Subject: New print heads for our workshop printers

Dear colleagues,

We equip the technical workshops of the region's vocational colleges. Their open-frame 3D printers are sound, but the heads are worn out. We will tender for 150 complete extruder carriages a year: the unit that runs along the X rods and melts the filament, with the drive that feeds it. Instructors repair them with hand tools, so wearing parts must be standard ones, or ones that any small shop can make again.

The printers stay as they are. Two 8 mm hardened rods lie one above the other, 45 mm apart, with 320 mm clear between their end pieces; we need 200 mm of travel. A 6 mm GT2 belt, teeth down, runs in the rods' plane, 27 mm above the lower one, ends at the head and can pull with 70 N. The nozzle's tip must lie 30 to 40 mm below the lower rod, and nothing may stand more than 160 mm above the tip. The head may weigh 750 g. Our stock of M6 x 1 nozzles, 12.5 mm long, must fit.

We print ABS and PLA from 3 mm filament (2.85 mm in fact) at up to 250 °C, with a 0.5 mm nozzle and 0.2 mm layers, in rooms at 15 to 30 °C. Clean starts and stops matter more than speed; filament should draw back at 25 mm/s. If a nozzle blocks, the filament is pushed with up to 60 N before it strips. Nothing may break or shift.

The controller gives 12 V and 49 W at most for the head, with outputs for one stepper motor, a heater and a fan, and an input for a 100k thermistor. Everything must end in one plug on the X gantry, and no lead may fit a wrong socket.

Pupils change filament by hand, which must not upset any setting. The hot end must come out with the head still on its rods and belt.

We expect a small-series maker with milling, turning, sheet metal, welding and 3D printing, and suppliers for castings, mouldings, springs, coatings and standard parts.

Kind regards,
Workshop Procurement

## Design

**What the filament asks of the feeder**

The first choice is where to put the feeder. On the frame, it would leave the head light, but about 500 mm of filament would lie between drive and nozzle. At 60 N that length shortens by 60 × 500 / (6.4 mm² × 2,000 MPa) = 2.3 mm. One millimetre of 2.85 mm filament makes 64 mm of line at 0.5 × 0.2 mm, so every stop would ooze. With the feeder on the head, the distance from drive to tip is 103 mm and the same sum gives 0.5 mm. The 750 g allow it.

The drive is a toothed groove of 7 mm in an 8 mm bolt. A push of 60 N needs 60 × 3.5 mm = 0.21 N m. A NEMA 17 motor of 0.42 N m at 1.7 A gives about 0.25 N m at a cool 1 A. I count on 0.21 once it turns, so direct drive has no margin. It is also coarse: 200 steps over 22 mm of filament is 7 mm of printed line a step. I gear it 47 to 9. At 90 % efficiency that gives 0.21 × 5.22 × 0.9 = 0.99 N m, over four times the need, and 1.3 mm of line a full step. At 500 rpm the motor still moves 35 mm of filament a second.

Nine teeth at a 20° pressure angle would be undercut; about 16 are needed there, and the wheel would grow to over 120 mm. At 28° nine teeth run clean. Module 1.5 leaves 2.3 mm of plastic between the pinion's bore and its tooth roots. Both gears are herringbone, so the helix puts no net thrust on motor or bolt. At the motor's full 0.42 N m, which the driver's cap rules out, the teeth would carry 0.42 / 0.00675 = 62 N, about 14 MPa in ABS with a form factor of 0.3.

A 608 bearing on a hinged lever presses the filament into the groove. Each spring has a rate of 79,300 × 0.8⁴ / (8 × 6.2³ × 3.5) = 4.9 N/mm and is pressed about 5 mm with filament in, so it gives 24 N. The springs act 34.4 mm above the hinge and the bearing 15.5 mm, which makes 48 × 34.4 / 15.5 = 107 N of pinch. Empty, the lever rests on the body and keeps the bearing 0.2 mm off the bolt's shank. To open it, a finger tips each spring screw up by 15° about its nut, out of the lever's open slot. The screw isn't turned, so its setting stays. The lever then swings 75°.

**Between the upper rod and the ceiling**

The gears' centres are 41.55 mm apart. With the motor straight above the bolt, its top would stand 165 mm over the nozzle, past the 160 allowed. Straight beside the bolt, its underside would be at 81.7 mm, and the upper rod's top is at 83. I set it 23.5° up: its top is at 140.5 mm, and it clears the carriage by 7 mm.

The structure is in two pieces, since a single one would have bush cradles on one side and bearing seats on the other, and couldn't print both without support. The carriage prints with cradles and belt teeth upward; the body prints with its gear face down, so that the bearing seats come out round. Two pegs locate them, one in a hole and one in a slot, and two M5 screws hold them. At 150 a year no mould pays, so the structure, lever and gears are printed ABS.

Three LM8UU bushes carry the head: two on the upper rod, 25.5 mm between centres, and one below. A fourth would only fight the others. The lower cradle is 0.4 mm taller than the upper ones, for errors in rod spacing. Loads are small: even with all 6.7 N of weight on the filament's line, 27 mm from the rods, each rod takes 6.7 × 27 / 45 = 4 N sideways. Two cable ties hold each bush and are cut to change it; for the upper bushes the body comes off first, as it covers two of the ties' heads. Each belt end is pushed into a slit with ten full teeth, 7 N a tooth at 70 N.

The bolt turns in two more 608s. Their seats are drawn at 22.3 mm with fifteen crush ribs, which take up the print's scatter. The motor's three screws sit in slots; pushed home, they stop at the right centre distance, so nobody has to feel for the mesh.

Pupils work the spring screws right beside the large gear, so a printed ABS guard of about 18 g covers the teeth and outer faces of both gears. Its rim clears the large gear by 1.2 mm, and its cover stops 1 mm short of the loom's ties. Two M3 screws hold it to the body, and the loom holder comes off before it. The large gear's back can still be touched beside the lever; its web is therefore closed, with no window to catch a finger.

**Keeping 250 °C away from the plastic**

A liner down to the nozzle would put PTFE at its limit at 250 °C. So the hot zone is all metal, and the liner starts 17.5 mm above the heater block. Between block and heat sink is a stainless neck, 4 mm outside, 3.2 inside and 2.6 long. It passes 16 × 4.5 / 2.6 / 1,000 = 0.028 W/K, about 6 W. Eleven aluminium fins and a 30 mm fan carry that off; I estimate 45 °C at the sink in a warm room.

The path must not catch a softened tail on its way out: 3.2 mm in the nozzle and heat break, 3.4 in the liner, 3.6 in the body, and a 6 mm funnel under the teeth.

The hot end hangs by a groove between two 16 mm collars. A printed yoke slides into the groove, and two M3 screws draw it in with about 200 N, which seats both collars in a vee. Friction holds (200 + 2 × 141) × 0.3 = 145 N. The carriage screws' heads lie sunk beyond the yoke, so the hot end comes out while they stay tight.

The fan's shroud stands 3.7 mm over the block, too near for ABS. It is sintered PA12, which also lets its jaws spring over the fins. Sink, heat break, nozzle and bolt are turned, and the block is milled; any small shop can repeat them.

**Ten wires and one plug**

The motor has its own four-way plug. Fan, thermistor and heater plug into three differently shaped sockets in a holder under the base. All ten cores meet in a boot tied to the holder's post, so no pull reaches a contact, and run in one loop of 42 mm bend radius to the gantry.

Bearings, inserts and captive nuts go into the body first, then the lever and the motor with its pinion. The large gear slides sideways into mesh and takes its bolt, and the guard closes over both gears. The spring screws follow, then the carriage with its bushes, the hot end, the shroud and the loom. To change the hot end, draw out the filament, undo its plugs and the fan's, pull off the shroud and undo two screws.

**Check against the brief**

- Travel: met. The head is 105 mm long, and 105 + 200 = 305 of 320 mm. Fully opening the lever needs more room, so that is done away from the end pieces.
- Rods and belt: heights met. The belt seat is 27.3 mm above the lower rod. The belt's plane is missed: pushed home, the belt lies 7 to 13 mm from the body, so its middle is at 10 mm and the rods are at 13. Grooves, slit and band must move out by 3 mm.
- Nozzle height: met, 34 mm below the rod (30 to 40). Overall height: met, 142 of 160 mm.
- Mass: estimated at 600 g; a sum by assemblies comes nearer 680. Both are under 750, to be weighed.
- Belt pull of 70 N: to be worked out and tested. Only 0.9 mm of plastic lies between the M5 nut pockets and the belt grooves, and the pockets break out underneath.
- Push of 60 N: the drive has the torque, the neck sees 60 / 4.5 = 13 MPa, and the new yoke's friction holds twice the load. Warm ABS creeps, though, and below 83 N of screw force the hot end slips; how much of the 200 N lasts must be worked out. Should it slip, only 2 mm of base lies under the yoke. To be tested on a blocked nozzle.
- Draw-back: 500 rpm would give 35 mm/s. To be tested, as a stepper's torque falls with speed. Clean starts and stops must be tried too, since 0.5 mm of filament is still about 30 mm of line.
- 250 °C: to be tested in a room at 30 °C, with the temperatures of the sink and of the shroud, whose lower edges pass 1.9 mm from the block's corners. If they soften, the arch must grow.
- Supply: to be checked. At the running current of 1 A the sum is 44 W. At short peaks of 1.7 A, heater 40 W, fan 0.8 W and motor 8.1 W would make 49 W, which leaves no margin for the motor's work on the filament. That work, up to 60 N × 25 mm/s = 1.5 W, would pass the limit, so the driver is capped at 1 A, without peaks; the total is then 45 W. Cartridge heaters commonly vary by a tenth, and 4 W more would use up the rest, so the heater's draw must be measured.
- Stock nozzles (M6 × 1, 12.5 mm from tip to heat break), filament change (no screw is turned), hot end removal, single gantry plug (ten contacts) and standard wearing parts: met.
- Wrong sockets: missed. Rows and ways differ, but the latches are alike and the contacts of all three are 3 mm apart, so the thermistor's two-way plug enters the fan's three-way socket. Each of the three needs a connector of its own pitch, and none may have the 2 mm of the motor's or the 3 mm of the gantry's; every plug must then be tried in all the other sockets. The types, and the cut-outs and room for them in the holder, have still to be worked out.
- 150 a year: not shown yet. Printing and small turned batches suit three heads a week, but the hours for eight ABS pieces a head have to be worked out.

Two more points remain open. The driver must be set to 1 A, which the buyer has still to confirm for the controller: 2.8 W warm the motor by an estimated 25 K, but 1.7 A held for long would make that 72 K, too much for ABS. The thin neck yields at a side blow of about 240 × 3.7 / 19.6 = 45 N on the nozzle, and the belt can drive a caught nozzle with 70 N. A neck of 4.5 mm would bear 80 N but pass about 10 W, so the sink must be worked out again with it.

The model that follows doesn't have the new connectors, belt seat and neck yet, and no head is released without them.

design.py (build123d, millimetres) builds the pieces and their assembly, and ends with product, the parts list, where each made piece names the folder of its shop programs. Its other words: bodies: what moves as one, the first standing still; joins: how the copies of a body hold; joints: a tree, each at 0 in the pose drawn; after: joints that move first; holds_by: the pair that keeps a setting, or hand, or load; flexible: thin and springy; stops: copies that meet at the end of a range; couples: gears, screws, belts and cables; springs: their two ends; cables: drawn only; order: each copy with the way it comes from, and how far; show: about six seconds of the product at work; stands: false if it is held, hung or bolted down; mounted: what a wall, door or bench holds; comes_out: pulls right out; slack: loose by nature, but captive; hosted: borne by the machine named in part_of; part_of: the larger machine; yearly: how many are made in a year; spec: the ratings, loads, sizes and flows of such a product; drives: what moves each axis; tools: tool points with their payload. Part 1 of 3:

FILE: design.py
import math

from build123d import *


# x runs along the printer's rods; carriage and body meet at y = 0; the nozzle's tip is at z = 0.

HOLE_SHRINK = 0.2  # a printed hole comes out up to so much small, and is drawn with that allowance

# ---- X slide
X_TRAVEL = 200  # on the printer's rods
ROD_D, ROD_Y, ROD_LOW, ROD_PITCH = 8, -13, 34, 45
ROD_HIGH = ROD_LOW + ROD_PITCH
BUSH_D, BUSH_L, BUSH_SPAN, BUSH_RING, BUSH_ROOT = 15, 24, 17.5, 1.1, 14.3  # LM8UU
BUSH_X = 12.75
BUSHES = [(-BUSH_X, ROD_HIGH), (BUSH_X, ROD_HIGH), (0, ROD_LOW)]

# ---- Carriage
PLATE_T, LEDGE_T, CRADLE_T, BAND_T = 7, 8.5, 12, 17
TOP_W, BAND_W, LOW_W, LIP_W = 58, 47, 43, 33
CRADLE_H, TOP_CORNER, LOW_CORNER = 24, 6.5, 10
PLATE_FOOT, LEDGE_TOP, BAND_FOOT, BAND_TOP = 20.5, 37, 50.8, 71.2
CRADLE_PLAY, POCKET_PLAY = 0.2, 0.3
BUSH_FLOAT = 0.4  # the lower bush takes up errors in the rods' spacing
TIE_OFFSET, TIE_SLOT, TIE_CORE, TIE_ROOM = 8, 4, 10, 12.5
TIE_W, TIE_T, TIE_HEAD = 2.5, 1, (3.6, 5, 4.7)  # the ties that hold the bushes
TIE_POCKET = (5.2, 3.8, 8)  # sinks a tie's head into the plate's back
BELT_PITCH, BELT_GAP, BELT_SLIT, BELT_Z, BELT_FLOOR = 2, 1.1, 0.9, 61.3, 6  # GT2 belt, 6 wide, its back 0.63 thick
BELT_TEETH, BELT_TOOTH_H, MOUTH_LOW, MOUTH_HIGH = 23, 2.3, 3.4, 1.6
BELT_LOOP = (-1.5, 3)  # the gap between the two blocks
MOUNT_X, MOUNT_Z, MOUNT_HOLE, MOUNT_NUT_Y = 8.5, 54, 5.5, -4.6
MOUNT_L, MOUNT_SEAT, MOUNT_ROOM = 25, 4.5, 10  # the heads are sunk in front of the hot end, which comes out without them
PEG_X, PEG_D, PEG_H = 18.5, 5, 3  # two pegs locate the body on the carriage
PEG_FLOAT = 0.8  # the right peg's slot takes up the scatter of the two prints

# ---- Body
BODY_D, BASE_L, BASE_H, BASE_Z = 28, 68, 13, 53.5
BASE_FOOT, BASE_TOP = BASE_Z - BASE_H / 2, BASE_Z + BASE_H / 2
SPARE_X, SPARE_HOLE, SPARE_NUT_H = 25, 4.4, 3  # M4 holes 50 apart, for a flat carriage; the right one takes the loom holder
COLUMN_LEFT, COLUMN_FACE, COLUMN_RIGHT, COLUMN_TOP = -5.7, 7, 18.3, 127
GUSSET_X, GUSSET_H = -14.5, 9.5
WALL_Y, THIN_WALL_Y, THIN_WALL_Z = 19, 24.3, 117
FILAMENT_Y, FILAMENT_HOLE = BODY_D / 2, 3.4 + HOLE_SHRINK
FUNNEL_D, FUNNEL_FOOT, FUNNEL_H = 6, 90.5, 3  # leads the filament's tip from the teeth into the liner
BOLT_X, BOLT_Z, BOLT_ROOM = 5, 102.8, 10
BEARING_D, BEARING_BORE, BEARING_W, BEARING_INNER, BEARING_SHIELD = 22, 8, 7, 12.5, 18.2  # 608
FRONT_BEARING_Y, BACK_BEARING_Y = 1, BODY_D - BEARING_W
RING_RELIEF_D, RING_RELIEF, SOCKET_NOTCH, LEAD_IN = 17, 0.6, 11, 0.5
IDLER_ROOM = 23.6
SEAT_D, SEAT_RIBS, SEAT_RIB_R, PRESS = 22.3, 15, 1, 0.08  # the bearings are pressed onto crush ribs, which take up the print's scatter
RECESS_W, RECESS_DEEP, RECESS_SLOPE, RECESS_R, RECESS_Z = 9, 4, 3.2, 2.5, 108
LUG_W, LUG_R, M3_HOLE = 12, 4, 3.2 + HOLE_SHRINK
MOTOR_Y, EAR_R, MOTOR_ROOM, MOTOR_SLIDE = 20, 5.5, 24, 3.5
MOTOR_SINK_D, MOTOR_GRIP, MOTOR_SCREW_L = 7.4, 5.5, 10
EAR_ROOT_X, WINDOW_X, WINDOW_TOP, WINDOW_R, STRUT_ANGLE = 15.6, 26.3, 97.3, 2, 60
STRUT_ARC = [(33, 55), (44.1, 80.8), (64, 100.8)]
STRUT_W, DUCT_FROM, DUCT_TO, DUCT_OPEN = 5, 3, 43, 8  # the duct for the motor's leads runs so far along the strut, and lies open at both ends
DUCT_W, DUCT_DEEP, DUCT_MOUTH, DUCT_LIP = 2.6, 3.6, 1.4, 0.8

# ---- Hot end clamp
RETAIN_W, RETAIN_T, RETAIN_GAP, RETAIN_PLAY, RETAIN_REACH = 43, 5, 0.3, 0.15, 3
TONGUE_T, RETAIN_X, RETAIN_L, INSERT_D, INSERT_L = 5.8, 17.5, 10, 4, 6
RETAIN_SIDE, TONGUE_RAMP = 0.25, 2  # the pilots' relief on each side, and the length of the tongue's lead-in
RETAIN_Y = BODY_D + RETAIN_GAP + RETAIN_T

# ---- Loom holder and connectors
HOLDER_T, HOLDER_FOOT_R, HOLDER_SCREW_L = 5, 4.5, 20
HOLDER_Z = BASE_FOOT - HOLDER_T
TRAY_X, TRAY_W, TRAY_L, TRAY_H, TRAY_WALL = 29, 14, 32, 10, 2  # its floor is the sockets' panel; they latch in 1.4 to 2.5
POST_W, POST_L, POST_Y, POST_TOP, POST_BAR, POST_TIES = 8, 10, 51, 81, 3.5, (69, 77)
POST_X = TRAY_X + TRAY_W / 2 - TRAY_WALL
CONTACT_PITCH, CONTACT_W, HOUSING_RIM = 3, 2.5, 0.9  # Micro-Fit 3.0
SOCKET_L, SOCKET_OUT, PLUG_L, PLUG_NOSE, LATCH_W, CATCH_H = 17, 6, 7, 6.5, 3, 1.4
CONNECTORS = {"fan": (1, 3, 36), "sensor": (1, 2, 47), "heater": (2, 1, 55)}
SOCKET_Z = HOLDER_Z - SOCKET_OUT
BOOT_D, BOOT_L, BOOT_Z, BOOT_BED, LEAD_BUNDLE = 7, 18, 65, 1, 5
BOOT_X = POST_X + BOOT_BED - BOOT_D / 2
LOOM_D, LOOM_BEND, LOOM_GRIP = 5.5, 42, 5  # it flexes on a radius of 7.5 diameters
LOOM_TURN, LOOM_REACH, LOOM_RETURN = 24, 132, 58  # the loop's heading from y, how far back it goes, and where it plugs into the X gantry

# ---- Gears
MODULE, PRESSURE_ANGLE, HELIX_ANGLE, BACKLASH = 1.5, 28, 25, 0.3
TWIST_STEP = 8  # degrees between the sections of a helical tooth
WHEEL_TEETH, WHEEL_SHIFT, WHEEL_W = 47, -0.3, 10
PINION_TEETH, PINION_ADDENDUM, PINION_W = 9, 0.9, 11.6
RATIO = WHEEL_TEETH / PINION_TEETH
CENTRES, MESH_ANGLE, WHEEL_ANGLE = MODULE * ((WHEEL_TEETH + PINION_TEETH) / 2 + WHEEL_SHIFT), 23.5, 101.3
PINION_ANGLE = (MESH_ANGLE - (WHEEL_ANGLE - MESH_ANGLE) * RATIO) % (360 / PINION_TEETH)
MOTOR_X = BOLT_X + CENTRES * math.cos(math.radians(MESH_ANGLE))
MOTOR_Z = BOLT_Z + CENTRES * math.sin(math.radians(MESH_ANGLE))
WEB_T = 4  # closed, so that no finger is caught in it from the lever's side
RIM_BORE, HUB_D, HUB_H, HUB_FLOOR = 59, 22, 14.5, 8.5
PINION_HUB_D, PINION_HUB_H, SET_SCREW_Z, SET_NUT_X, SET_SCREW_L = 20, 8, 3.4, 3.9, 8
SHIMS = 2  # washers that bring the bolt's teeth onto the filament

# ---- Standard fasteners
CAP_HEAD = {3: (5.5, 3, 2.5), 4: (7, 4, 3), 5: (8.5, 5, 4)}  # ISO 4762: head, its height, key
BUTTON_HEAD = {3: (5.7, 1.65, 2), 5: (9.5, 2.75, 3)}  # ISO 7380: head, its height, key
NUT = {3: (5.5, 2.4), 4: (7, 3.2)}  # ISO 4032: flats, height
LOCK_NUT = {3: (5.5, 2.4, 4), 5: (8, 4.4, 6), 8: (13, 6, 9)}
WASHER = {3: (3.2, 7, 0.5), 4: (4.1, 8, 0.5), 8: (8.4, 16, 1.6)}  # bore, outside, thickness
NUT_PLAY = 0.2

WHEEL_Y = BODY_D + SHIMS * WASHER[8][2]
PINION_Y = WHEEL_Y + (WHEEL_W - PINION_W) / 2 - PINION_HUB_H

# ---- Gear guard
GUARD_Y, GUARD_T, GUARD_RIM_Y, GUARD_LEG, GUARD_SCREW_L = 44, 1.5, 30, 9, 20  # its cover lies between the pinion and the loom's ties
WHEEL_ROOM, PINION_ROOM, HUB_ROOM, SHAFT_ROOM = 37.5, 11, 12, 3.5  # radii
GUARD_FEET = [(-27.5, BASE_Z), (47, BOLT_Z)]  # on the base and on the motor plate

# ---- Hobbed bolt, M8 x 50
BOLT_D, BOLT_L, BOLT_FLATS, BOLT_HEAD, BOLT_PITCH, BOLT_THREAD = 8, 50, 13, 5.3, 1.25, 13
BOLT_FIT, BOLT_CHAMFER, BOLT_NUT_ANGLE = 0.02, 0.8, 40
BOLT_Y = WHEEL_Y + HUB_FLOOR
HOB_D, HOB_R, HOB_TEETH, HOB_TOOTH = 7, 2, 22, 0.45  # the toothed groove: its throat and radius over the crests, and the teeth's number and depth
HOB_Z = FILAMENT_Y - BOLT_Y

# ---- Idler: u runs across the lever toward the bolt and w up along it, from its axle
IDLER_X, IDLER_LEAN = -10.2, 13
IDLER_LOAD, IDLER_SWING = 8, 75  # pressed back to take filament; swung open with the spring screws tipped up
IDLER_W, IDLER_BACK, IDLER_FRONT, IDLER_TOP, IDLER_KNEE, IDLER_ROUND = 26, -8.8, 4, 20.5, -16.5, 4
IDLER_HEEL = [(1.5, -22.5), (IDLER_FRONT, -20)]
HINGE_U, HINGE_W, HINGE_L, HINGE_SINK, FORK_PLAY = -0.5, -16, 25, 1.5, 0.3
FORK_FLOOR, FORK_TOP, FORK_END = -5.6, -10.5, -17.5
POCKET_D, POCKET_W, RING_BOSS_D, RING_BOSS = 22.8, 8, 12, 0.4
POCKET_WINDOW = 15.6  # square ends in place of feather edges
AXLE_L, AXLE_MOUTH, AXLE_CHAMFER = 18, 7.9, 0.8  # ISO 2338 dowel; a thumb pushes it in, and the filament's load keeps it there
GUIDE_W, GUIDE_R, GUIDE_TIP, GUIDE_FOOT, GUIDE_BAR = 8, 3.8, 15.5, 11.5, 1.3
TENSION_Y, TENSION_Z, TENSION_HEAD_X, TENSION_L, TENSION_NUT_X = 8, 121.7, -25.7, 45, 11.8
TENSION_PITCH, TENSION_IN = 0.7, 1  # the screws can go so much further in
TENSION_SLOT, TENSION_SLOT_H, LEVER_SLOT_FOOT = 4.4, 8.2, 11.7
TENSION_TIP, NUT_POCKET_W, NUT_POCKET_FLOOR = 15, 4.2, 4.7  # screw and nut tip up so far, which frees the lever and keeps the setting
SEAT_RAMP = (1, 1.5, 2)  # leads a spring down onto its seat: its depth, its foot over the screw's axis and its height
SPRING_D, SPRING_WIRE, SPRING_COILS, SPRING_SEAT_X = 7, 0.8, 3.5, -13.5
SPRING_FREE = 12.4  # 24 N a spring with filament loaded, and no set when pressed solid
SPRING_X = TENSION_HEAD_X + WASHER[4][2]
SPRING_L = SPRING_SEAT_X - SPRING_X

# ---- Stepper motor, NEMA 17
MOTOR_S, MOTOR_L, MOTOR_P, PILOT_D, PILOT_H, MOTOR_TAP = 42.3, 43, 31, 22, 2, 4.5
FRONT_CAP, REAR_CAP, CAP_CORNER, STACK_CORNER, CAP_EDGE = 10.5, 11.5, 4, 6.8, 1
SHAFT_D, SHAFT_L, SHAFT_FLAT, FLAT_L = 5, 24, 2, 21
ROTOR_D, AIR_GAP, POLES, YOKE_D, POLE_W = 22, 0.2, 8, 36, 4
COIL_L, COIL_SIDE, COIL_END = 4.5, 2.8, 3.5
MOTOR_BEARING_D, MOTOR_BEARING_W, MOTOR_BEARING_Z = 16, 5, (-5.5, -41)  # 625
CASE_SINK_D, CASE_SINK, CASE_SCREW_L = 7, 2.6, 35
OUTLET = (6.5, 8.7, 8)  # the socket on the rear cap's side
OUTLET_Z = -37
MOTOR_PLUG, MOTOR_PLUG_IN, MOTOR_PLUG_KEY = (4.6, 6.4, 9), 5, 1  # four contacts at 2 mm pitch

# ---- Hot end
NOZZLE_TIP, NOZZLE_CONE_D, NOZZLE_CONE_H, NOZZLE_FLATS, NOZZLE_HEX_TOP = 1.4, 3.8, 1.8, 7, 4.7
NOZZLE_L, ORIFICE, MELT_BORE, MELT_FOOT = 12.5, 0.5, 3.2, 2.4  # the length of a stock V6 nozzle
HOT_THREAD, HOT_PITCH, RELIEF_D, RELIEF_L, THREAD_CHAMFER = 6, 1, 4.6, 1.5, 0.6  # M6
BLOCK_W, BLOCK_L, BLOCK_H, BLOCK_Z, BLOCK_NOSE = 16, 20, 11.5, 5, 4.5
HEATER_D, HEATER_L, HEATER_Y, HEATER_Z, HEATER_SET_BACK, SLIT = 6, 16, 7.5, 4.3, 1, 1.5
CLAMP_Y, CLAMP_HOLE, CLAMP_L = 12.9, 3.2, 10
SENSOR_WELL, SENSOR_TAP = (-2.2, 2.3, 2.1, 4.3), (-0.5, 5, 2.5, 4)  # y, z, diameter, depth
SENSOR_D, SENSOR_L, SENSOR_LEAD = 2, 4.2, 0.5  # glass thermistor
SENSOR_SCREW_L, SENSOR_THREAD = 3, 3.25  # an M3 screw's washer covers the bead and clamps its leads
SINK_Z, SINK_L, FIN_D, FIN_T, FIN_PITCH, FINS, SINK_CORE = 19.6, 42.7, 22.3, 1, 2.5, 11, 9
COLLAR_D, COLLAR_H, GROOVE_D, GROOVE_W = 16, 3.7, 12, 6  # E3D V6 groove mount
SINK_THREAD, SINK_DRILL, SINK_RECESS_D = 16, 19, 7.2
SINK_TOP = SINK_Z + SINK_L
GROOVE_TOP = SINK_TOP - COLLAR_H
BREAK_L, BREAK_HOT, BREAK_FLANGE_D, BREAK_FLANGE_T, BREAK_MOUTH = 21.5, 4.5, 7, 0.8, 4
BREAK_NECK_D = 4  # a 0.4 wall, 2.6 long, passes 0.028 W/K to the heat sink
LINER_D, LINER_BORE, LINER_L = 4.4, 3.4, 55  # AWG 8 tube, wider than the 3.2 tail that leaves the melt
LINER_HOLE = 4.6
LINER_Z = NOZZLE_L + BREAK_L
FAN_S, FAN_T, FAN_P, FAN_BORE, FAN_HUB, FAN_BLADES, FAN_Y, FAN_Z = 30, 10, 24, 27.6, 16, 7, 29.4, 32.6
FAN_SINK_D, FAN_SINK, FAN_SCREW_D, FAN_SCREW_L, FAN_PILOT = 4.6, 2, 2.2, 13, 1.7
SHROUD_H, SHROUD_FLANGE, SHROUD_WALL, SHROUD_WRAP, SHROUD_CREASE = 29.2, 3.1, 1.2, 32, 24
SHROUD_THROAT, JAW_ROOT, JAW_RIB, JAW_RIB_H, JAW_RIB_GAPS = 22, 10, 0.9, 1.3, (1, 8)
JAW_SET = 0.8  # the jaws are drawn so much nearer to the fan than the fins let them lie: 0.4 of preload at each tip
ARCH_W, ARCH_H = 19, 2.6  # the floor stands 3.7 over the heater block, with some of the fan's air under it
KEY_NECK, KEY_W, KEY_H, KEY_L, KEY_PLAY = 4, 7, 2, 4.5, 0.2  # a dovetail hangs the shroud on the base, square and one way up only

ON_BASE = (Align.CENTER, Align.CENTER, Align.MIN)
UNDER = (Align.CENTER, Align.CENTER, Align.MAX)


def polar(r, angle):
    return r * math.cos(math.radians(angle)), r * math.sin(math.radians(angle))


def depth(y):
    """The upright plane at y; an extrusion from it runs toward the carriage's side."""
    return Plane.XZ.offset(-y)


def both_sides(points):
    """A symmetric outline from its right half."""
    return points + [(-x, z) for x, z in reversed(points)]


def hexagon(flats, rotation=0):
    with BuildSketch(mode=Mode.PRIVATE) as sketch:
        RegularPolygon(flats / 2, 6, major_radius=False, rotation=rotation)
    return sketch.sketch


def turned(profile):
    """A solid about z from (radius, z) points."""
    with BuildPart(mode=Mode.PRIVATE) as piece:
        with BuildSketch(Plane.XZ):
            Polygon(*profile, align=None)
        revolve(axis=Axis.Z)
    return piece.part


def on_idler(u, w, opened=0):
    """Where a point of the lever lies in x and z, when it is opened by so many degrees."""
    hinge = Vector(IDLER_X, BOLT_Z) + Vector(HINGE_U, HINGE_W).rotate(Axis.Z, -IDLER_LEAN)
    point = hinge + Vector(u - HINGE_U, w - HINGE_W).rotate(Axis.Z, opened - IDLER_LEAN)
    return point.X, point.Y


def dovetail(play=0):
    """The shroud's key, standing on z = 0."""
    with BuildSketch(mode=Mode.PRIVATE) as key:
        Polygon(*both_sides([(KEY_NECK / 2 + play, 0), (KEY_W / 2 + play, KEY_H), (KEY_W / 2 + play, KEY_H + 0.2 + play)]), align=None)
    return key.sketch


def housing(rows, ways):
    """A connector's section."""
    return rows * CONTACT_PITCH + HOUSING_RIM, ways * CONTACT_PITCH + HOUSING_RIM


def on_strut(along):
    """Where the strut's middle lies in x and z, so far up from the window's foot."""
    point = Vector(WINDOW_X, BASE_TOP) + Vector(along, -STRUT_W / 2).rotate(Axis.Z, STRUT_ANGLE)
    return point.X, point.Y


HINGE_X, HINGE_Z = on_idler(HINGE_U, HINGE_W)
TENSION_YS = (FILAMENT_Y - TENSION_Y, FILAMENT_Y + TENSION_Y)
PEGS = [(-PEG_X, MOUNT_Z), (PEG_X, MOUNT_Z)]
MOTOR_SCREWS = [(MOTOR_X + i * MOTOR_P / 2, MOTOR_Z + k * MOTOR_P / 2) for i, k in ((-1, 1), (-1, -1), (1, -1))]
IDLER_PLANE = Plane((IDLER_X, FILAMENT_Y, BOLT_Z), x_dir=Vector(1, 0, 0).rotate(Axis.Y, IDLER_LEAN), z_dir=(0, -1, 0))


# ---------------------------------------------------------------- printed pieces
def make_carriage():
    top, under_top = ROD_HIGH + CRADLE_H / 2, ROD_HIGH - CRADLE_H / 2
    lip_foot = ROD_LOW - CRADLE_H / 2
    cradle_d = BUSH_D + CRADLE_PLAY
    low_outline = both_sides([(LOW_W / 2 - LOW_CORNER, PLATE_FOOT), (LOW_W / 2, PLATE_FOOT + LOW_CORNER), (LOW_W / 2, BAND_FOOT)])
    cradle = {ROD_HIGH: Circle(cradle_d / 2), ROD_LOW: SlotOverall(cradle_d + BUSH_FLOAT, cradle_d, rotation=90)}
    with BuildPart() as carriage:
        # lower plate, its ledge and the lip under the single bush
        for width, foot, head, thick in ((LOW_W, PLATE_FOOT, BAND_FOOT, PLATE_T), (LOW_W, lip_foot, LEDGE_TOP, LEDGE_T), (LIP_W, lip_foot, ROD_LOW - BUSH_D / 3, CRADLE_T)):
            with BuildSketch(depth(0)):
                Polygon(*low_outline, align=None)
                with Locations((0, (foot + head) / 2)):
                    Rectangle(width, head - foot, mode=Mode.INTERSECT)
            extrude(amount=thick)
        # bar for the upper pair
        with BuildSketch(depth(0)):
            Polygon(*both_sides([(TOP_W / 2, under_top), (TOP_W / 2, top - TOP_CORNER), (TOP_W / 2 - TOP_CORNER, top)]), align=None)
        extrude(amount=CRADLE_T)
        # belt band
        with BuildSketch(depth(0)):
            with Locations((0, (BAND_FOOT + BAND_TOP) / 2)):
                Rectangle(BAND_W, BAND_TOP - BAND_FOOT)
        extrude(amount=BAND_T)
        # troughs for the rods, down to the ledges that locate the bushes
        for z in cradle:
            with BuildSketch(Plane.YZ):
                with Locations((ROD_Y, z)):
                    add(cradle[z])
                with Locations((-LEDGE_T, z)):
                    Rectangle(BUSH_D, CRADLE_H, align=(Align.MAX, Align.CENTER), mode=Mode.INTERSECT)
            extrude(amount=TOP_W, both=True, mode=Mode.SUBTRACT)
        for x, z in BUSHES:
            # cradle
            with BuildSketch(Plane.YZ.offset(x)):
                with Locations((ROD_Y, z)):
                    add(cradle[z])
            extrude(amount=(BUSH_L + POCKET_PLAY) / 2, both=True, mode=Mode.SUBTRACT)
            # two ring channels for the ties, each with a pocket for the head
            for tie_x in (x - TIE_OFFSET, x + TIE_OFFSET):
                with BuildSketch(Plane.YZ.offset(tie_x)):
                    with Locations((ROD_Y, z)):
                        Circle(TIE_ROOM)
                        Circle(TIE_CORE, mode=Mode.SUBTRACT)
                extrude(amount=TIE_SLOT / 2, both=True, mode=Mode.SUBTRACT)
                with Locations((tie_x, -TIE_POCKET[1] / 2, z)):
                    Box(*TIE_POCKET, mode=Mode.SUBTRACT)
        # belt slit with its flared mouth, the teeth, and the gap for the belt's ends
        with BuildSketch(Plane.YZ):
            Polygon((-BELT_FLOOR, BELT_Z), (-BELT_FLOOR, BELT_Z + BELT_SLIT), (MOUTH_HIGH - BAND_T, BELT_Z + BELT_SLIT), (-BAND_T, BELT_Z + BELT_SLIT + MOUTH_HIGH),
                    (-BAND_T, BELT_Z - MOUTH_LOW), (MOUTH_LOW - BAND_T, BELT_Z), align=None)
        extrude(amount=BAND_W, both=True, mode=Mode.SUBTRACT)
        with BuildSketch(depth(-PLATE_T)):
            with Locations((0, BELT_Z - BELT_TOOTH_H / 2)):
                with GridLocations(BELT_PITCH, 0, BELT_TEETH, 1):
                    Rectangle(BELT_GAP, BELT_TOOTH_H)
            with Locations((BELT_LOOP[0], BELT_Z)):
                Rectangle(BELT_LOOP[1] - BELT_LOOP[0], BELT_Z - BAND_FOOT, align=(Align.MIN, Align.MAX))
        extrude(amount=BAND_T, mode=Mode.SUBTRACT)
        # M5 screws and their nut pockets, which lie open underneath
        with BuildSketch(depth(0)):
            with Locations((-MOUNT_X, MOUNT_Z), (MOUNT_X, MOUNT_Z)):
                Circle(MOUNT_HOLE / 2)
        extrude(amount=BAND_T, mode=Mode.SUBTRACT)
        with BuildSketch(depth(MOUNT_NUT_Y)):
            with Locations((-MOUNT_X, MOUNT_Z), (MOUNT_X, MOUNT_Z)):
                add(hexagon(LOCK_NUT[5][0] + NUT_PLAY))
        extrude(amount=BAND_T, mode=Mode.SUBTRACT)
        # a hole for the peg that locates the body, and a slot for the one that keeps it square
        with BuildSketch(depth(0)):
            with Locations(PEGS[0]):
                Circle((PEG_D + HOLE_SHRINK) / 2)
            with Locations(PEGS[1]):
                SlotCenterToCenter(PEG_FLOAT, PEG_D + HOLE_SHRINK)
        extrude(amount=PEG_H + LEAD_IN, mode=Mode.SUBTRACT)
    return carriage.part


def make_body():
    # the lug's underside, on which the open lever's fork comes to rest
    hinge, rest = Vector(HINGE_X, HINGE_Z), Vector(on_idler(FORK_FLOOR, FORK_END, IDLER_SWING))
    lug_side = hinge + (rest - hinge).normalized().rotate(Axis.Z, -math.degrees(math.acos(LUG_R / (rest - hinge).length))) * LUG_R
    lug_foot = lug_side + (rest - lug_side) * ((COLUMN_LEFT - lug_side.X) / (rest - lug_side).X)
    top_ear, _, far_ear = MOTOR_SCREWS
    with BuildPart() as body:
        # base and column
        with BuildSketch(depth(BODY_D)):
            with Locations((0, BASE_Z)):
                SlotOverall(BASE_L, BASE_H)
            Polygon((GUSSET_X, BASE_TOP), (COLUMN_RIGHT, BASE_TOP), (COLUMN_RIGHT, COLUMN_TOP), (COLUMN_LEFT, COLUMN_TOP), (COLUMN_LEFT, BASE_TOP + GUSSET_H), align=None)
        extrude(amount=BODY_D)
        # motor plate with two ears and the strut
        with BuildSketch(depth(BODY_D)):
            ear_left = Vector(top_ear) + Vector(-1, 0) + Vector(polar(EAR_R, STRUT_ANGLE + 90))
            with BuildLine():
                Polyline(STRUT_ARC[2], (far_ear[0] + MOTOR_SLIDE, far_ear[1] + EAR_R), (MOTOR_X, far_ear[1] + EAR_R), (top_ear[0] + MOTOR_SLIDE + EAR_R, top_ear[1]),
                         (top_ear[0], top_ear[1]), ear_left, (EAR_ROOT_X, COLUMN_TOP), (EAR_ROOT_X, STRUT_ARC[0][1]), STRUT_ARC[0])
                ThreePointArc(*STRUT_ARC)
            make_face()
            with Locations(*[(x + (MOTOR_SLIDE - 1) / 2, z) for x, z in (top_ear, far_ear)]):
                SlotCenterToCenter(MOTOR_SLIDE + 1, 2 * EAR_R)
            with Locations((MOTOR_X + MOTOR_SLIDE / 2, MOTOR_Z)):
                SlotCenterToCenter(MOTOR_SLIDE, MOTOR_ROOM, mode=Mode.SUBTRACT)  # clears the NEMA 17 pilot and the pinion
            with BuildSketch(mode=Mode.PRIVATE) as window:
                Polygon((WINDOW_X, BASE_TOP), (WINDOW_X + (WINDOW_TOP - BASE_TOP) / math.tan(math.radians(STRUT_ANGLE)), WINDOW_TOP), (WINDOW_X, WINDOW_TOP), align=None)
                fillet(window.vertices().group_by(Axis.Y)[-1].sort_by(Axis.X)[0], WINDOW_R)
            add(window.sketch, mode=Mode.SUBTRACT)
        extrude(amount=BODY_D - MOTOR_Y)
        # three slots of the NEMA 17 pattern, sunk for the heads; pushed home, the screws stop at the gears' centre distance
        for width, y, home in ((M3_HOLE, MOTOR_Y, (M3_HOLE - 3) / 2), (MOTOR_SINK_D, MOTOR_Y + MOTOR_GRIP, 0)):
            with BuildSketch(depth(BODY_D)):
                with Locations(*[(x + (home + MOTOR_SLIDE) / 2, z) for x, z in MOTOR_SCREWS]):
                    SlotCenterToCenter(MOTOR_SLIDE - home, width)
            extrude(amount=BODY_D - y, mode=Mode.SUBTRACT)
        # duct in the strut; its lips keep the motor's leads away from the large gear
        for width, y, deep, runs in ((DUCT_W, BODY_D - DUCT_LIP, DUCT_DEEP - DUCT_LIP, [(DUCT_FROM, DUCT_TO)]), (DUCT_MOUTH, BODY_D, DUCT_LIP, [(DUCT_FROM, DUCT_TO)]),
                                     (DUCT_W, BODY_D, DUCT_LIP, [(DUCT_FROM, DUCT_FROM + DUCT_OPEN), (DUCT_TO - DUCT_OPEN, DUCT_TO)])):
            with BuildSketch(depth(y)):
                for start, end in runs:
                    with Locations(on_strut((start + end) / 2)):
                        Rectangle(end - start, width, rotation=STRUT_ANGLE)
            extrude(amount=deep, mode=Mode.SUBTRACT)
        # pegs that locate it on the carriage
        for x, z in PEGS:
            add(Plane((x, 0, z), z_dir=(0, -1, 0)) * turned([(0, 0), (PEG_D / 2, 0), (PEG_D / 2, PEG_H - LEAD_IN), (PEG_D / 2 - LEAD_IN, PEG_H), (0, PEG_H)]))
        # hinge lug
        with BuildSketch(depth(FILAMENT_Y)):
            with Locations((HINGE_X, HINGE_Z)):
                Circle(LUG_R)
            Polygon(lug_side, lug_foot, (COLUMN_LEFT, HINGE_Z + LUG_R), (HINGE_X, HINGE_Z + LUG_R), align=None)
            with Locations((HINGE_X, HINGE_Z)):
                Circle(M3_HOLE / 2, mode=Mode.SUBTRACT)
        extrude(amount=LUG_W / 2, both=True)
        # the column lies open over the bolt and round the idler bearing
        with BuildSketch(depth(WALL_Y)):
            with Locations((COLUMN_FACE, BOLT_Z)):
                Rectangle(BEARING_D, COLUMN_TOP - BOLT_Z, align=(Align.MAX, Align.MIN))
            with Locations((IDLER_X, BOLT_Z)):
                Circle(IDLER_ROOM / 2)
        extrude(amount=WALL_Y, mode=Mode.SUBTRACT)
        with BuildSketch(depth(THIN_WALL_Y)):
            with Locations((COLUMN_FACE, THIN_WALL_Z)):
                Rectangle(BEARING_D, COLUMN_TOP - THIN_WALL_Z, align=(Align.MAX, Align.MIN))
        extrude(amount=THIN_WALL_Y - WALL_Y, mode=Mode.SUBTRACT)
        # sockets for two 608 bearings; their shoulders touch the outer rings only
        seat, relief, room = SEAT_D / 2, RING_RELIEF_D / 2, BOLT_ROOM / 2
        front, rib = FRONT_BEARING_Y + BEARING_W, (BEARING_D - PRESS) / 2
        add(Plane((BOLT_X, 0, BOLT_Z), z_dir=(0, 1, 0)) * turned([
            (0, 0), (seat + LEAD_IN, 0), (rib - 0.1, LEAD_IN + seat - rib + 0.1), (relief, front), (relief, front + RING_RELIEF), (room, front + RING_RELIEF),
            (room, BACK_BEARING_Y - RING_RELIEF), (relief, BACK_BEARING_Y - RING_RELIEF), (relief, BACK_BEARING_Y),
            (rib - 0.1, BODY_D - LEAD_IN - seat + rib - 0.1), (seat + LEAD_IN, BODY_D), (0, BODY_D)]), mode=Mode.SUBTRACT)
        for y, deep in ((front, front), (BODY_D, BEARING_W)):
            with BuildSketch(depth(y)):
                with Locations((BOLT_X, BOLT_Z)):
                    Circle(seat)
                    with PolarLocations(rib + SEAT_RIB_R, SEAT_RIBS):
                        Circle(SEAT_RIB_R, mode=Mode.SUBTRACT)
            extrude(amount=deep, mode=Mode.SUBTRACT)
        with BuildSketch(depth(BODY_D)):
            with Locations((COLUMN_LEFT, BOLT_Z)):
                Rectangle(4, SOCKET_NOTCH)
        extrude(amount=BODY_D - WALL_Y, mode=Mode.SUBTRACT)
        # recess for the lever's filament guide; its near side slopes, so that it prints without support
        with BuildSketch(Plane.XY.offset(RECESS_Z)):
            with Locations((COLUMN_FACE, FILAMENT_Y)):
                Polygon((-RECESS_DEEP, -RECESS_W / 2), (0, -RECESS_W / 2), (RECESS_DEEP, RECESS_SLOPE - RECESS_W / 2), (RECESS_DEEP, RECESS_W / 2), (-RECESS_DEEP, RECESS_W / 2), align=None)
            fillet(vertices().group_by(Axis.X)[-1], RECESS_R)
        extrude(amount=COLUMN_TOP - RECESS_Z, mode=Mode.SUBTRACT)
        # slots in which the spring screws lie level or tip up, and room for their tips to go down
        for y in TENSION_YS:
            for tip, reach in ((0, TENSION_NUT_X - COLUMN_FACE), (TENSION_TIP, TENSION_SLOT_H), (0, TENSION_NUT_X - TENSION_HEAD_X - TENSION_L - TENSION_IN - 1)):
                with BuildSketch(Plane(Location((TENSION_NUT_X, y, TENSION_Z), (0, tip, 0)) * Plane.YZ.location)):
                    with Locations((0, (TENSION_SLOT - TENSION_SLOT_H) / 2)):
                        SlotOverall(TENSION_SLOT_H, TENSION_SLOT, rotation=90)
                extrude(amount=-reach, mode=Mode.SUBTRACT)
        # pockets into which their nuts drop; the wall falls back under the screw's axis, and the nut rocks on that edge
        relieved, rim = NUT_POCKET_FLOOR * math.tan(math.radians(TENSION_TIP)), COLUMN_TOP - TENSION_Z
        with BuildSketch(*[depth(y) for y in TENSION_YS]):
            with Locations((TENSION_NUT_X, TENSION_Z)):
                Polygon((0, rim), (0, 0), (-relieved, -NUT_POCKET_FLOOR), (NUT_POCKET_W, -NUT_POCKET_FLOOR), (NUT_POCKET_W, rim), align=None)
        extrude(amount=(NUT[4][0] + NUT_PLAY) / 2, both=True, mode=Mode.SUBTRACT)
        # socket for the groove mount, a sliding fit; its roof, as it is printed lying, is the vee into which the clamp presses both collars
        collar = COLLAR_D / 2 + RETAIN_PLAY
        socket_at = Pos(0, FILAMENT_Y + RETAIN_PLAY * math.sqrt(2))
        add(socket_at * turned([(0, BASE_FOOT), (collar + LEAD_IN, BASE_FOOT), (collar, BASE_FOOT + LEAD_IN), (collar, SINK_TOP), (0, SINK_TOP)]), mode=Mode.SUBTRACT)
        with BuildSketch(Plane.XY.offset(BASE_FOOT)):
            with Locations(socket_at):
                Polygon(*both_sides([(collar * (math.sqrt(2) - 1) - LEAD_IN, -collar - LEAD_IN), polar(collar, -45)]), align=None)
        extrude(amount=SINK_TOP - BASE_FOOT, mode=Mode.SUBTRACT)
        # liner bore, filament hole and funnel
        liner, hole, funnel, liner_top = (LINER_HOLE + HOLE_SHRINK) / 2, FILAMENT_HOLE / 2, FUNNEL_D / 2, LINER_Z + LINER_L
        add(Pos(0, FILAMENT_Y) * turned([
            (0, SINK_TOP), (liner + LEAD_IN, SINK_TOP), (liner, SINK_TOP + LEAD_IN), (liner, liner_top), (hole, liner_top), (hole, FUNNEL_FOOT),
            (funnel, FUNNEL_FOOT + FUNNEL_H), (funnel, BOLT_Z), (0, BOLT_Z)]), mode=Mode.SUBTRACT)
        # the two carriage screws; their deep counterbores and the slot between them guide the clamp
        for d, deep in ((MOUNT_HOLE, BODY_D), (MOUNT_ROOM, BODY_D - MOUNT_SEAT)):
            with BuildSketch(depth(BODY_D)):
                with Locations((-MOUNT_X, MOUNT_Z), (MOUNT_X, MOUNT_Z)):
                    Circle(d / 2)
            extrude(amount=deep, mode=Mode.SUBTRACT)
        with BuildSketch(depth(BODY_D)):
            with Locations((0, GROOVE_TOP - TONGUE_T / 2)):
                Rectangle(2 * MOUNT_X, TONGUE_T + 2 * RETAIN_PLAY)
        extrude(amount=BODY_D - FILAMENT_Y + RETAIN_REACH + 1, mode=Mode.SUBTRACT)
        with BuildSketch(depth(BODY_D)):
            with Locations((-RETAIN_X, MOUNT_Z), (RETAIN_X, MOUNT_Z), *GUARD_FEET):
                Circle(INSERT_D / 2)
        extrude(amount=INSERT_L + 1, mode=Mode.SUBTRACT)
        # groove for the shroud's dovetail
        with BuildSketch(depth(BODY_D)):
            with Locations((0, FAN_Z - FAN_S / 2 + SHROUD_H)):
                add(dovetail(KEY_PLAY))
        extrude(amount=KEY_L + 3, mode=Mode.SUBTRACT)
        # spare mounting holes with nut pockets
        with BuildSketch(Plane.XY.offset(BASE_TOP)):
            with Locations((-SPARE_X, FILAMENT_Y), (SPARE_X, FILAMENT_Y)):
                add(hexagon(NUT[4][0] + 2 * NUT_PLAY))
        extrude(amount=-SPARE_NUT_H, mode=Mode.SUBTRACT)
        with Locations((-SPARE_X, FILAMENT_Y, BASE_Z), (SPARE_X, FILAMENT_Y, BASE_Z)):
            Cylinder(SPARE_HOLE / 2, BASE_H, mode=Mode.SUBTRACT)
    return body.part


def make_hot_end_clamp():
    """A yoke whose tongue lies in the heat sink's groove, under the upper collar. Its screws press the neck with about 200 N, so that friction alone holds 140 N."""
    tongue_foot, root, pilot = GROOVE_TOP - TONGUE_T, RETAIN_Y - RETAIN_T, MOUNT_ROOM / 2 - RETAIN_PLAY
    long = root - FILAMENT_Y + RETAIN_REACH
    with BuildPart() as clamp:
        with BuildSketch(depth(RETAIN_Y)):
            with Locations((0, MOUNT_Z)):
                RectangleRounded(RETAIN_W, MOUNT_ROOM - RETAIN_PLAY, 2)
            with Locations((-RETAIN_X, MOUNT_Z), (RETAIN_X, MOUNT_Z)):
                Circle(M3_HOLE / 2, mode=Mode.SUBTRACT)
        extrude(amount=RETAIN_T)
        # two pilots, flat on top, with the tongue between them; they are oval, so that they bear underneath and float sideways
        with BuildSketch(depth(root)):
            with Locations((-MOUNT_X, MOUNT_Z), (MOUNT_X, MOUNT_Z)):
                Ellipse(pilot - RETAIN_SIDE, pilot)
        extrude(amount=long)
        chamfer(clamp.edges().group_by(Axis.Y)[0], LEAD_IN)
        with Locations((0, root, GROOVE_TOP)):
            Box(2 * MOUNT_X, long - LEAD_IN, TONGUE_T, align=(Align.CENTER, Align.MAX, Align.MAX))
            Box(RETAIN_W, long, TONGUE_T, align=(Align.CENTER, Align.MAX, Align.MIN), mode=Mode.SUBTRACT)
        # ramp that leads the tongue under the upper collar
        with BuildSketch(Plane.YZ):
            with Locations((root - long, GROOVE_TOP)):
                Polygon((0, 0), (0, -LEAD_IN), (TONGUE_RAMP, 0), align=None)
        extrude(amount=RETAIN_W / 2, both=True, mode=Mode.SUBTRACT)
        # flared seat for the neck, and room for the lower collar
        for r, top in ((GROOVE_D / 2, GROOVE_TOP), (COLLAR_D / 2 + 2 * RETAIN_PLAY, tongue_foot)):
            with BuildSketch(Plane.XY.offset(BASE_FOOT)):
                with Locations((0, FILAMENT_Y)):
                    Circle(r)
                    Polygon(*both_sides([(r + LEAD_IN, -RETAIN_REACH), (r, 0)]), align=None)
            extrude(amount=top - BASE_FOOT, mode=Mode.SUBTRACT)
    return clamp.part


def make_loom_holder():
    """Screwed under the base. The tray carries three sockets, and the post takes the loom's pull and bending off them."""
    left, right, taper = TRAY_X - TRAY_W / 2, TRAY_X + TRAY_W / 2, 2
    with BuildPart() as holder:
        with BuildSketch(Plane.XY.offset(HOLDER_Z)):
            with Locations((SPARE_X, FILAMENT_Y)):
                Circle(HOLDER_FOOT_R)
            Polygon((SPARE_X - HOLDER_FOOT_R, FILAMENT_Y), (SPARE_X + HOLDER_FOOT_R, FILAMENT_Y), (right - taper, BODY_D), (left, BODY_D), align=None)
            with Locations((SPARE_X, FILAMENT_Y)):
                Circle(SPARE_HOLE / 2, mode=Mode.SUBTRACT)
        extrude(amount=HOLDER_T)
        # tray, whose front wall lies on the base and keeps it square
        with BuildSketch(Plane.XY.offset(HOLDER_Z)):
            Polygon((left, BODY_D), (right - taper, BODY_D), (right, BODY_D + taper), (right, BODY_D + TRAY_L), (left, BODY_D + TRAY_L), align=None)
        extrude(amount=TRAY_H)
        with BuildSketch(Plane.XY.offset(HOLDER_Z + TRAY_WALL)):
            with Locations((TRAY_X, BODY_D + TRAY_L / 2)):
                Rectangle(TRAY_W - 2 * TRAY_WALL, TRAY_L - 2 * TRAY_WALL)
        extrude(amount=TRAY_H, mode=Mode.SUBTRACT)
        # Micro-Fit panel cut-outs, each with a notch for the catch
        with BuildSketch(Plane.XY.offset(HOLDER_Z)):
            for rows, ways, y in CONNECTORS.values():
                wide, long = housing(rows, ways)
                with Locations((TRAY_X, y)):
                    Rectangle(wide + HOLE_SHRINK, long + HOLE_SHRINK)
                    Rectangle(wide / 2 + CATCH_H + HOLE_SHRINK / 2, LATCH_W + HOLE_SHRINK, align=(Align.MIN, Align.CENTER))
        extrude(amount=TRAY_WALL, mode=Mode.SUBTRACT)
        # post with a bed for the loom's boot and two slots for ties
        with Locations((POST_X, POST_Y, HOLDER_Z)):
            Box(POST_W, POST_L, POST_TOP - HOLDER_Z, align=(Align.MIN, Align.CENTER, Align.MIN))
        with Locations((BOOT_X, POST_Y, BOOT_Z)):
            Cylinder(BOOT_D / 2, BOOT_L, align=ON_BASE, mode=Mode.SUBTRACT)
        with Locations(*[(POST_X + POST_BAR, POST_Y, z) for z in POST_TIES]):
            Box(TIE_T + 0.8, POST_L, TIE_W + 0.5, align=(Align.MIN, Align.CENTER, Align.CENTER), mode=Mode.SUBTRACT)
    return holder.part


def make_idler_lever():
    """x is u, y is w, and z runs along the axle."""
    half = IDLER_W / 2
    bolt = IDLER_PLANE.to_local_coords(Vector(BOLT_X, FILAMENT_Y, BOLT_Z))
    to_lever = IDLER_PLANE.location.inverse()
    with BuildPart() as lever:
        with BuildSketch():
            Polygon((IDLER_BACK, IDLER_KNEE), *IDLER_HEEL, (IDLER_FRONT, IDLER_TOP), (IDLER_BACK, IDLER_TOP), align=None)
        extrude(amount=half, both=True)
        fillet(lever.edges().filter_by(Axis.X).group_by(Axis.Y)[-1], IDLER_ROUND)
        # filament guide: a tongue with a slot that is long enough for the whole swing
        with BuildSketch(Plane.XZ.offset(-IDLER_TOP)):
            with Locations(((IDLER_FRONT + GUIDE_TIP) / 2, 0)):
                Rectangle(GUIDE_TIP - IDLER_FRONT, GUIDE_W)
            fillet(vertices().group_by(Axis.X)[-1], GUIDE_R)
            with Locations(((IDLER_FRONT + GUIDE_TIP - GUIDE_BAR) / 2, 0)):
                SlotOverall(GUIDE_TIP - GUIDE_BAR - IDLER_FRONT - 0.2, FILAMENT_HOLE, mode=Mode.SUBTRACT)
        extrude(amount=IDLER_TOP - GUIDE_FOOT)
        # pocket for the 608, which opens a window in the back; two bosses locate its inner ring
        pocket, boss = POCKET_W / 2, POCKET_W / 2 - RING_BOSS
        with BuildSketch():
            Circle(POCKET_D / 2)
            Rectangle(IDLER_FRONT, POCKET_D, align=(Align.MIN, Align.CENTER))
            Rectangle(-IDLER_BACK, POCKET_WINDOW, align=(Align.MAX, Align.CENTER))
        extrude(amount=pocket, both=True, mode=Mode.SUBTRACT)
        with BuildSketch(Plane.XY.offset(boss), Plane.XY.offset(-pocket)):
            Circle(RING_BOSS_D / 2)
            with Locations((IDLER_FRONT / 2, 0)):
                Rectangle(RING_BOSS_D, RING_BOSS_D, align=(Align.MIN, Align.CENTER), mode=Mode.SUBTRACT)
        extrude(amount=RING_BOSS)
        # groove into which the axle is pushed
        with BuildSketch():
            Circle(BEARING_BORE / 2)
            Polygon((0, -AXLE_MOUTH / 2), (IDLER_FRONT / 2, -AXLE_MOUTH / 2), (IDLER_FRONT, -BEARING_BORE / 2 - 0.2), (IDLER_FRONT, BEARING_BORE / 2 + 0.2),
                    (IDLER_FRONT / 2, AXLE_MOUTH / 2), (0, AXLE_MOUTH / 2), align=None)
        extrude(amount=AXLE_L / 2 + 0.2, both=True, mode=Mode.SUBTRACT)
        # clearance for the bolt's bearings
        with BuildSketch(Plane.XY.offset(pocket), Plane.XY.offset(-half)):
            with Locations((bolt.X, bolt.Y)):
                Circle(BEARING_D / 2 + FORK_PLAY)
        extrude(amount=half - pocket, mode=Mode.SUBTRACT)
        # rebate that rests on the body's wall when no filament is loaded
        with Locations(to_lever * Location((COLUMN_LEFT, WALL_Y - FORK_PLAY, BOLT_Z))):
            Box(BEARING_D, IDLER_W, BASE_L, align=(Align.MIN, Align.MIN, Align.MIN), mode=Mode.SUBTRACT)
        # fork round the body's lug
        with BuildSketch():
            with Locations((FORK_FLOOR, FORK_TOP), (IDLER_BACK, FORK_END)):
                Rectangle(BEARING_D, BEARING_D, align=(Align.MIN, Align.MAX))
        extrude(amount=LUG_W / 2 + FORK_PLAY, both=True, mode=Mode.SUBTRACT)
        # hinge screw, with its head sunk on the gear's side and its lock nut on the other
        with Locations((HINGE_U, HINGE_W, 0)):
            Cylinder(M3_HOLE / 2, IDLER_W, mode=Mode.SUBTRACT)
        with Locations((HINGE_U, HINGE_W, -half)):
            Cylinder(CAP_HEAD[3][0] / 2 + NUT_PLAY, HINGE_SINK, align=ON_BASE, mode=Mode.SUBTRACT)
        with BuildSketch(Plane.XY.offset(half)):
            with Locations((HINGE_U, HINGE_W)):
                add(hexagon(LOCK_NUT[3][0] + NUT_PLAY, 30))
        extrude(amount=-LOCK_NUT[3][2], mode=Mode.SUBTRACT)
        # open slots for the spring screws, and seats square to the springs
        with BuildSketch(Plane.YZ):
            with Locations(*[(IDLER_TOP, z) for z in (-TENSION_Y, TENSION_Y)]):
                SlotOverall(2 * (IDLER_TOP - LEVER_SLOT_FOOT), TENSION_SLOT)
        extrude(amount=-IDLER_BACK, both=True, mode=Mode.SUBTRACT)
        with Locations(*[to_lever * Location((SPRING_SEAT_X, y, TENSION_Z), (0, -90, 0)) for y in TENSION_YS]):
            Cylinder(SPRING_D / 2 + NUT_PLAY, SPRING_L, align=ON_BASE, mode=Mode.SUBTRACT)
        # the seats lie open at the top, where the springs leave them and come back over a ramp
        deep, foot, high = SEAT_RAMP
        with BuildSketch(*[Plane(to_lever * depth(y).location) for y in TENSION_YS]):
            with Locations((SPRING_SEAT_X, TENSION_Z)):
                Polygon((-SPRING_L, 0), (0, 0), (0, foot), (deep, foot + high), (-SPRING_L, foot + high), align=None)
        extrude(amount=SPRING_D / 2 + NUT_PLAY, both=True, mode=Mode.SUBTRACT)
    return lever.part


def gear_outline(teeth, module, pressure_angle, shift=0, addendum=1, backlash=0):
    """Involute teeth, the first of them on +x."""
    pitch, alpha = module * teeth / 2, math.radians(pressure_angle)
    base, root, tip = pitch * math.cos(alpha), pitch + module * (shift - 1.25), pitch + module * (shift + addendum)
    thick = module * (math.pi / 2 + 2 * shift * math.tan(alpha)) - backlash / 2

    def half_angle(r):
        phi = math.acos(min(base / r, 1))
        return math.degrees(thick / 2 / pitch + math.tan(alpha) - alpha - math.tan(phi) + phi)

    start = max(base, root)
    radii = (start, (start + tip) / 2, tip)
    edges = []
    for k in range(teeth):
        mid, step = 360 * k / teeth, 360 / teeth
        rise, fall = ([Vector(polar(r, mid + side * half_angle(r))) for r in radii] for side in (-1, 1))
        feet = [Vector(polar(root, mid + a)) for a in (-half_angle(start), half_angle(start), step / 2, step - half_angle(start))]
        edges += [Edge.make_three_point_arc(*points) for points in (rise, (rise[-1], polar(tip, mid), fall[-1]), fall[::-1], feet[1:])]
        if base > root:
            edges += [Edge.make_line(feet[0], rise[0]), Edge.make_line(fall[0], feet[1])]
    return Face(Wire(edges))


def herringbone(teeth, width, hand, **form):
    """A double-helical gear from z = 0 to width; a tooth's apex lies on +x."""
    twist = math.degrees(width * math.tan(math.radians(HELIX_ANGLE)) / (MODULE * teeth))
    steps = math.ceil(twist / TWIST_STEP)
    outline = gear_outline(teeth, MODULE, PRESSURE_ANGLE, backlash=BACKLASH, **form).outer_wire()
    return Solid.make_loft([Location((0, 0, width / 2 * (1 + k / steps)), -hand * twist * abs(k) / steps) * outline for k in range(-steps, steps + 1)], ruled=True)


def make_large_gear():
    with BuildPart() as gear:
        add(herringbone(WHEEL_TEETH, WHEEL_W, 1, shift=WHEEL_SHIFT))
        with Locations((0, 0, WEB_T)):
            Cylinder(RIM_BORE / 2, WHEEL_W, align=ON_BASE, mode=Mode.SUBTRACT)
        add(turned([(0, WEB_T), (HUB_D / 2 + 2, WEB_T), (HUB_D / 2, WEB_T + 2), (HUB_D / 2, HUB_H - 1), (HUB_D / 2 - 1, HUB_H), (0, HUB_H)]))
        # the bolt's shank, and the pocket in which its head carries the torque
        Cylinder(BOLT_D / 2 + 0.1, HUB_H, align=ON_BASE, mode=Mode.SUBTRACT)
        with BuildSketch(Plane.XY.offset(HUB_FLOOR)):
            add(hexagon(BOLT_FLATS + NUT_PLAY))
        extrude(amount=HUB_H, mode=Mode.SUBTRACT)
        chamfer(gear.faces().sort_by(Axis.Z)[-1].inner_wires()[0].edges(), LEAD_IN)
    return gear.part


def make_gear_guard():
    """It prints lying on its cover, with the rim and the legs upward."""
    (left, low), (right, _) = GUARD_FEET
    with BuildPart() as guard:
        with BuildSketch(depth(GUARD_Y)):
            with Locations((BOLT_X, BOLT_Z)):
                Circle(WHEEL_ROOM + GUARD_T)
            with Locations((MOTOR_X, MOTOR_Z)):
                Circle(PINION_ROOM + GUARD_T)
        extrude(amount=GUARD_Y - GUARD_RIM_Y)
        # one leg goes down to the base, and one across to the motor plate
        with BuildSketch(depth(GUARD_Y)):
            with Locations((left, (low + BOLT_Z) / 2)):
                SlotCenterToCenter(BOLT_Z - low, GUARD_LEG, rotation=90)
            with Locations(((BOLT_X + right) / 2, BOLT_Z)):
                SlotCenterToCenter(right - BOLT_X, GUARD_LEG)
        extrude(amount=GUARD_Y - BODY_D)
        # room for both gears
        with BuildSketch(depth(GUARD_Y - GUARD_T)):
            with Locations((BOLT_X, BOLT_Z)):
                Circle(WHEEL_ROOM)
            with Locations((MOTOR_X, MOTOR_Z)):
                Circle(PINION_ROOM)
        extrude(amount=GUARD_Y - BODY_D, mode=Mode.SUBTRACT)
        # openings for the large gear's hub, the motor's shaft and the screws
        with BuildSketch(depth(GUARD_Y)):
            with Locations((BOLT_X, BOLT_Z)):
                Circle(HUB_ROOM)
            with Locations((MOTOR_X, MOTOR_Z)):
                Circle(SHAFT_ROOM)
            with Locations(*GUARD_FEET):
                Circle(M3_HOLE / 2)
        extrude(amount=GUARD_Y - BODY_D, mode=Mode.SUBTRACT)
    return guard.part


def make_pinion():
    flats, thick = NUT[3][0] + NUT_PLAY, NUT[3][1] + NUT_PLAY
    with BuildPart() as pinion:
        Cylinder(PINION_HUB_D / 2, PINION_HUB_H, align=ON_BASE)
        chamfer(pinion.edges().filter_by(GeomType.CIRCLE), 0.4)
        add(Pos(0, 0, PINION_HUB_H) * herringbone(PINION_TEETH, PINION_W, -1, addendum=PINION_ADDENDUM))
        # D bore for the motor's 5 mm shaft
        with BuildSketch():
            Circle(SHAFT_D / 2 + 0.1)
            with Locations((SHAFT_FLAT + 0.1, 0)):
                Rectangle(SHAFT_D, SHAFT_D, align=(Align.MIN, Align.CENTER), mode=Mode.SUBTRACT)
        extrude(amount=PINION_HUB_H + PINION_W, mode=Mode.SUBTRACT)
        Cone(SHAFT_D / 2 + LEAD_IN, SHAFT_FLAT, SHAFT_D / 2 + LEAD_IN - SHAFT_FLAT, align=ON_BASE, mode=Mode.SUBTRACT)
        # set screw and the slot for its nut
        with Locations(Plane.YZ * Location((0, SET_SCREW_Z))):
            Cylinder(M3_HOLE / 2, PINION_HUB_D, align=ON_BASE, mode=Mode.SUBTRACT)
        with BuildSketch(Plane.YZ.offset(SET_NUT_X - NUT_PLAY)):
            with Locations((0, SET_SCREW_Z)):
                add(hexagon(flats, 30))
                Rectangle(flats, SET_SCREW_Z, align=(Align.CENTER, Align.MAX))
        extrude(amount=thick, mode=Mode.SUBTRACT)
    return pinion.part

def make_fan_shroud():
    """About the heat sink's axis, with z = 0 on the fan's axis."""
    face, grip = FAN_Y - FILAMENT_Y, FIN_D / 2
    outer, floor = (grip + SHROUD_WALL) / math.cos(math.radians(SHROUD_CREASE / 2)), ARCH_H - FAN_S / 2
    flare = (FAN_S / 2 - outer) / (face - SHROUD_FLANGE - JAW_SET)
    jaw = [(x, y + JAW_SET) for x, y in (polar(grip + SHROUD_WALL, -SHROUD_WRAP), polar(outer, -SHROUD_CREASE), (outer, 0))]
    # air passage from the 30 mm fan to the fins
    with BuildPart(mode=Mode.PRIVATE) as passage:
        with BuildSketch(depth(face)):
            Circle(FAN_BORE / 2 - 0.8)
        with BuildSketch(depth(4)):
            Ellipse(SHROUD_THROAT / 2, FAN_BORE / 2 - 0.8)
        loft()
        split(bisect_by=Plane.XY.offset(floor + SHROUD_WALL))
    with BuildPart() as shroud:
        with BuildSketch(Plane.XY.offset(-FAN_S / 2)):
            Polygon((0, JAW_SET), *both_sides([*jaw, (FAN_S / 2, face - SHROUD_FLANGE), (FAN_S / 2, face)]), align=None)
            # the jaws draw the saddle onto the fins, and stand free up to their roots, so that they can spring
            with BuildSketch(mode=Mode.PRIVATE) as fins:
                Circle(grip)
                with Locations((0, JAW_SET)):
                    Circle(grip, mode=Mode.INTERSECT)
                Polygon(*both_sides([(grip, JAW_SET), (grip + flare * (JAW_ROOT - JAW_SET), JAW_ROOT)]), align=None)
                Polygon(*both_sides([(grip - 1, -JAW_SET), (grip - 0.03, 0), (grip, JAW_SET)]), align=None)
            add(fins.sketch, mode=Mode.SUBTRACT)
            with Locations((0, JAW_SET)):
                with Locations(polar(grip + SHROUD_WALL / 2, -SHROUD_WRAP), polar(grip + SHROUD_WALL / 2, 180 + SHROUD_WRAP)):
                    Circle(SHROUD_WALL / 2)  # round tips lead the jaws over the fins
        extrude(amount=SHROUD_H)
        # ribs in the jaws lie between the fins, alike above and below the fan's axis
        for gap in JAW_RIB_GAPS:
            with BuildSketch(Plane.XY.offset(SINK_Z - FAN_Z + gap * FIN_PITCH + (FIN_PITCH + FIN_T) / 2)):
                with Locations((0, JAW_SET)):
                    Circle(grip + SHROUD_WALL / 2)
                    Circle(grip - JAW_RIB, mode=Mode.SUBTRACT)
                    Rectangle(FAN_S, polar(grip, SHROUD_WRAP)[1], align=(Align.CENTER, Align.MAX), mode=Mode.INTERSECT)
            extrude(amount=JAW_RIB_H / 2, both=True)
        add(passage.part, mode=Mode.SUBTRACT)
        # arch over the heater block, and dovetail
        with Locations((0, face, floor)):
            Box(ARCH_W, face, ARCH_H, align=(Align.CENTER, Align.MAX, Align.MAX), mode=Mode.SUBTRACT)
        with BuildSketch(depth(BODY_D - FILAMENT_Y)):
            with Locations((0, SHROUD_H - FAN_S / 2)):
                add(dovetail())
        extrude(amount=KEY_L)
        with BuildSketch(depth(face)):
            with GridLocations(FAN_P, FAN_P, 2, 2):
                Circle(FAN_PILOT / 2)
        extrude(amount=face - JAW_ROOT, mode=Mode.SUBTRACT)
    return shroud.part


# ---------------------------------------------------------------- machined pieces
def hex_head(flats, foot, top, bevel_foot=True):
    """A hexagon from z = foot to top, its corners bevelled at 30 degrees."""
    r, corner = flats / 2, flats / math.sqrt(3) + 0.01
    drop = (corner - r) * math.tan(math.radians(30))
    with BuildPart(mode=Mode.PRIVATE) as head:
        with BuildSketch(Plane.XY.offset(foot)):
            add(hexagon(flats))
        extrude(amount=top - foot)
        add(turned([(0, foot), (r - 0.1, foot), (corner, foot + drop), (corner, top - drop), (r - 0.1, top), (0, top)] if bevel_foot else
                   [(0, foot), (corner, foot), (corner, top - drop), (r - 0.1, top), (0, top)]), mode=Mode.INTERSECT)
    return head.part


def make_hobbed_bolt():
    """The head bears on z = 0 and the shank points to -z."""
    r, journal, wheel = BOLT_D / 2, (BOLT_D - BOLT_FIT) / 2, HOB_R + HOB_TOOTH
    with BuildPart() as bolt:
        add(hex_head(BOLT_FLATS, 0, BOLT_HEAD, bevel_foot=False))
        add(turned([(0, -BOLT_L), (r - BOLT_CHAMFER, -BOLT_L), (journal, BOLT_CHAMFER - BOLT_L), (journal, 0), (0, 0)]))
        # a round groove wraps and centres the filament; its 90 degree teeth have crests 0.1 wide
        with Locations((0, 0, HOB_Z)):
            Torus(HOB_D / 2 + HOB_R, HOB_R, mode=Mode.SUBTRACT)
            with PolarLocations(HOB_D / 2 + HOB_R, HOB_TEETH, 180 / HOB_TEETH):
                add(Rot(90, 0, 0) * turned([(0, -1), (wheel - 1, -1), (wheel, 0), (wheel - 1, 1), (0, 1)]), mode=Mode.SUBTRACT)
    return bolt.part
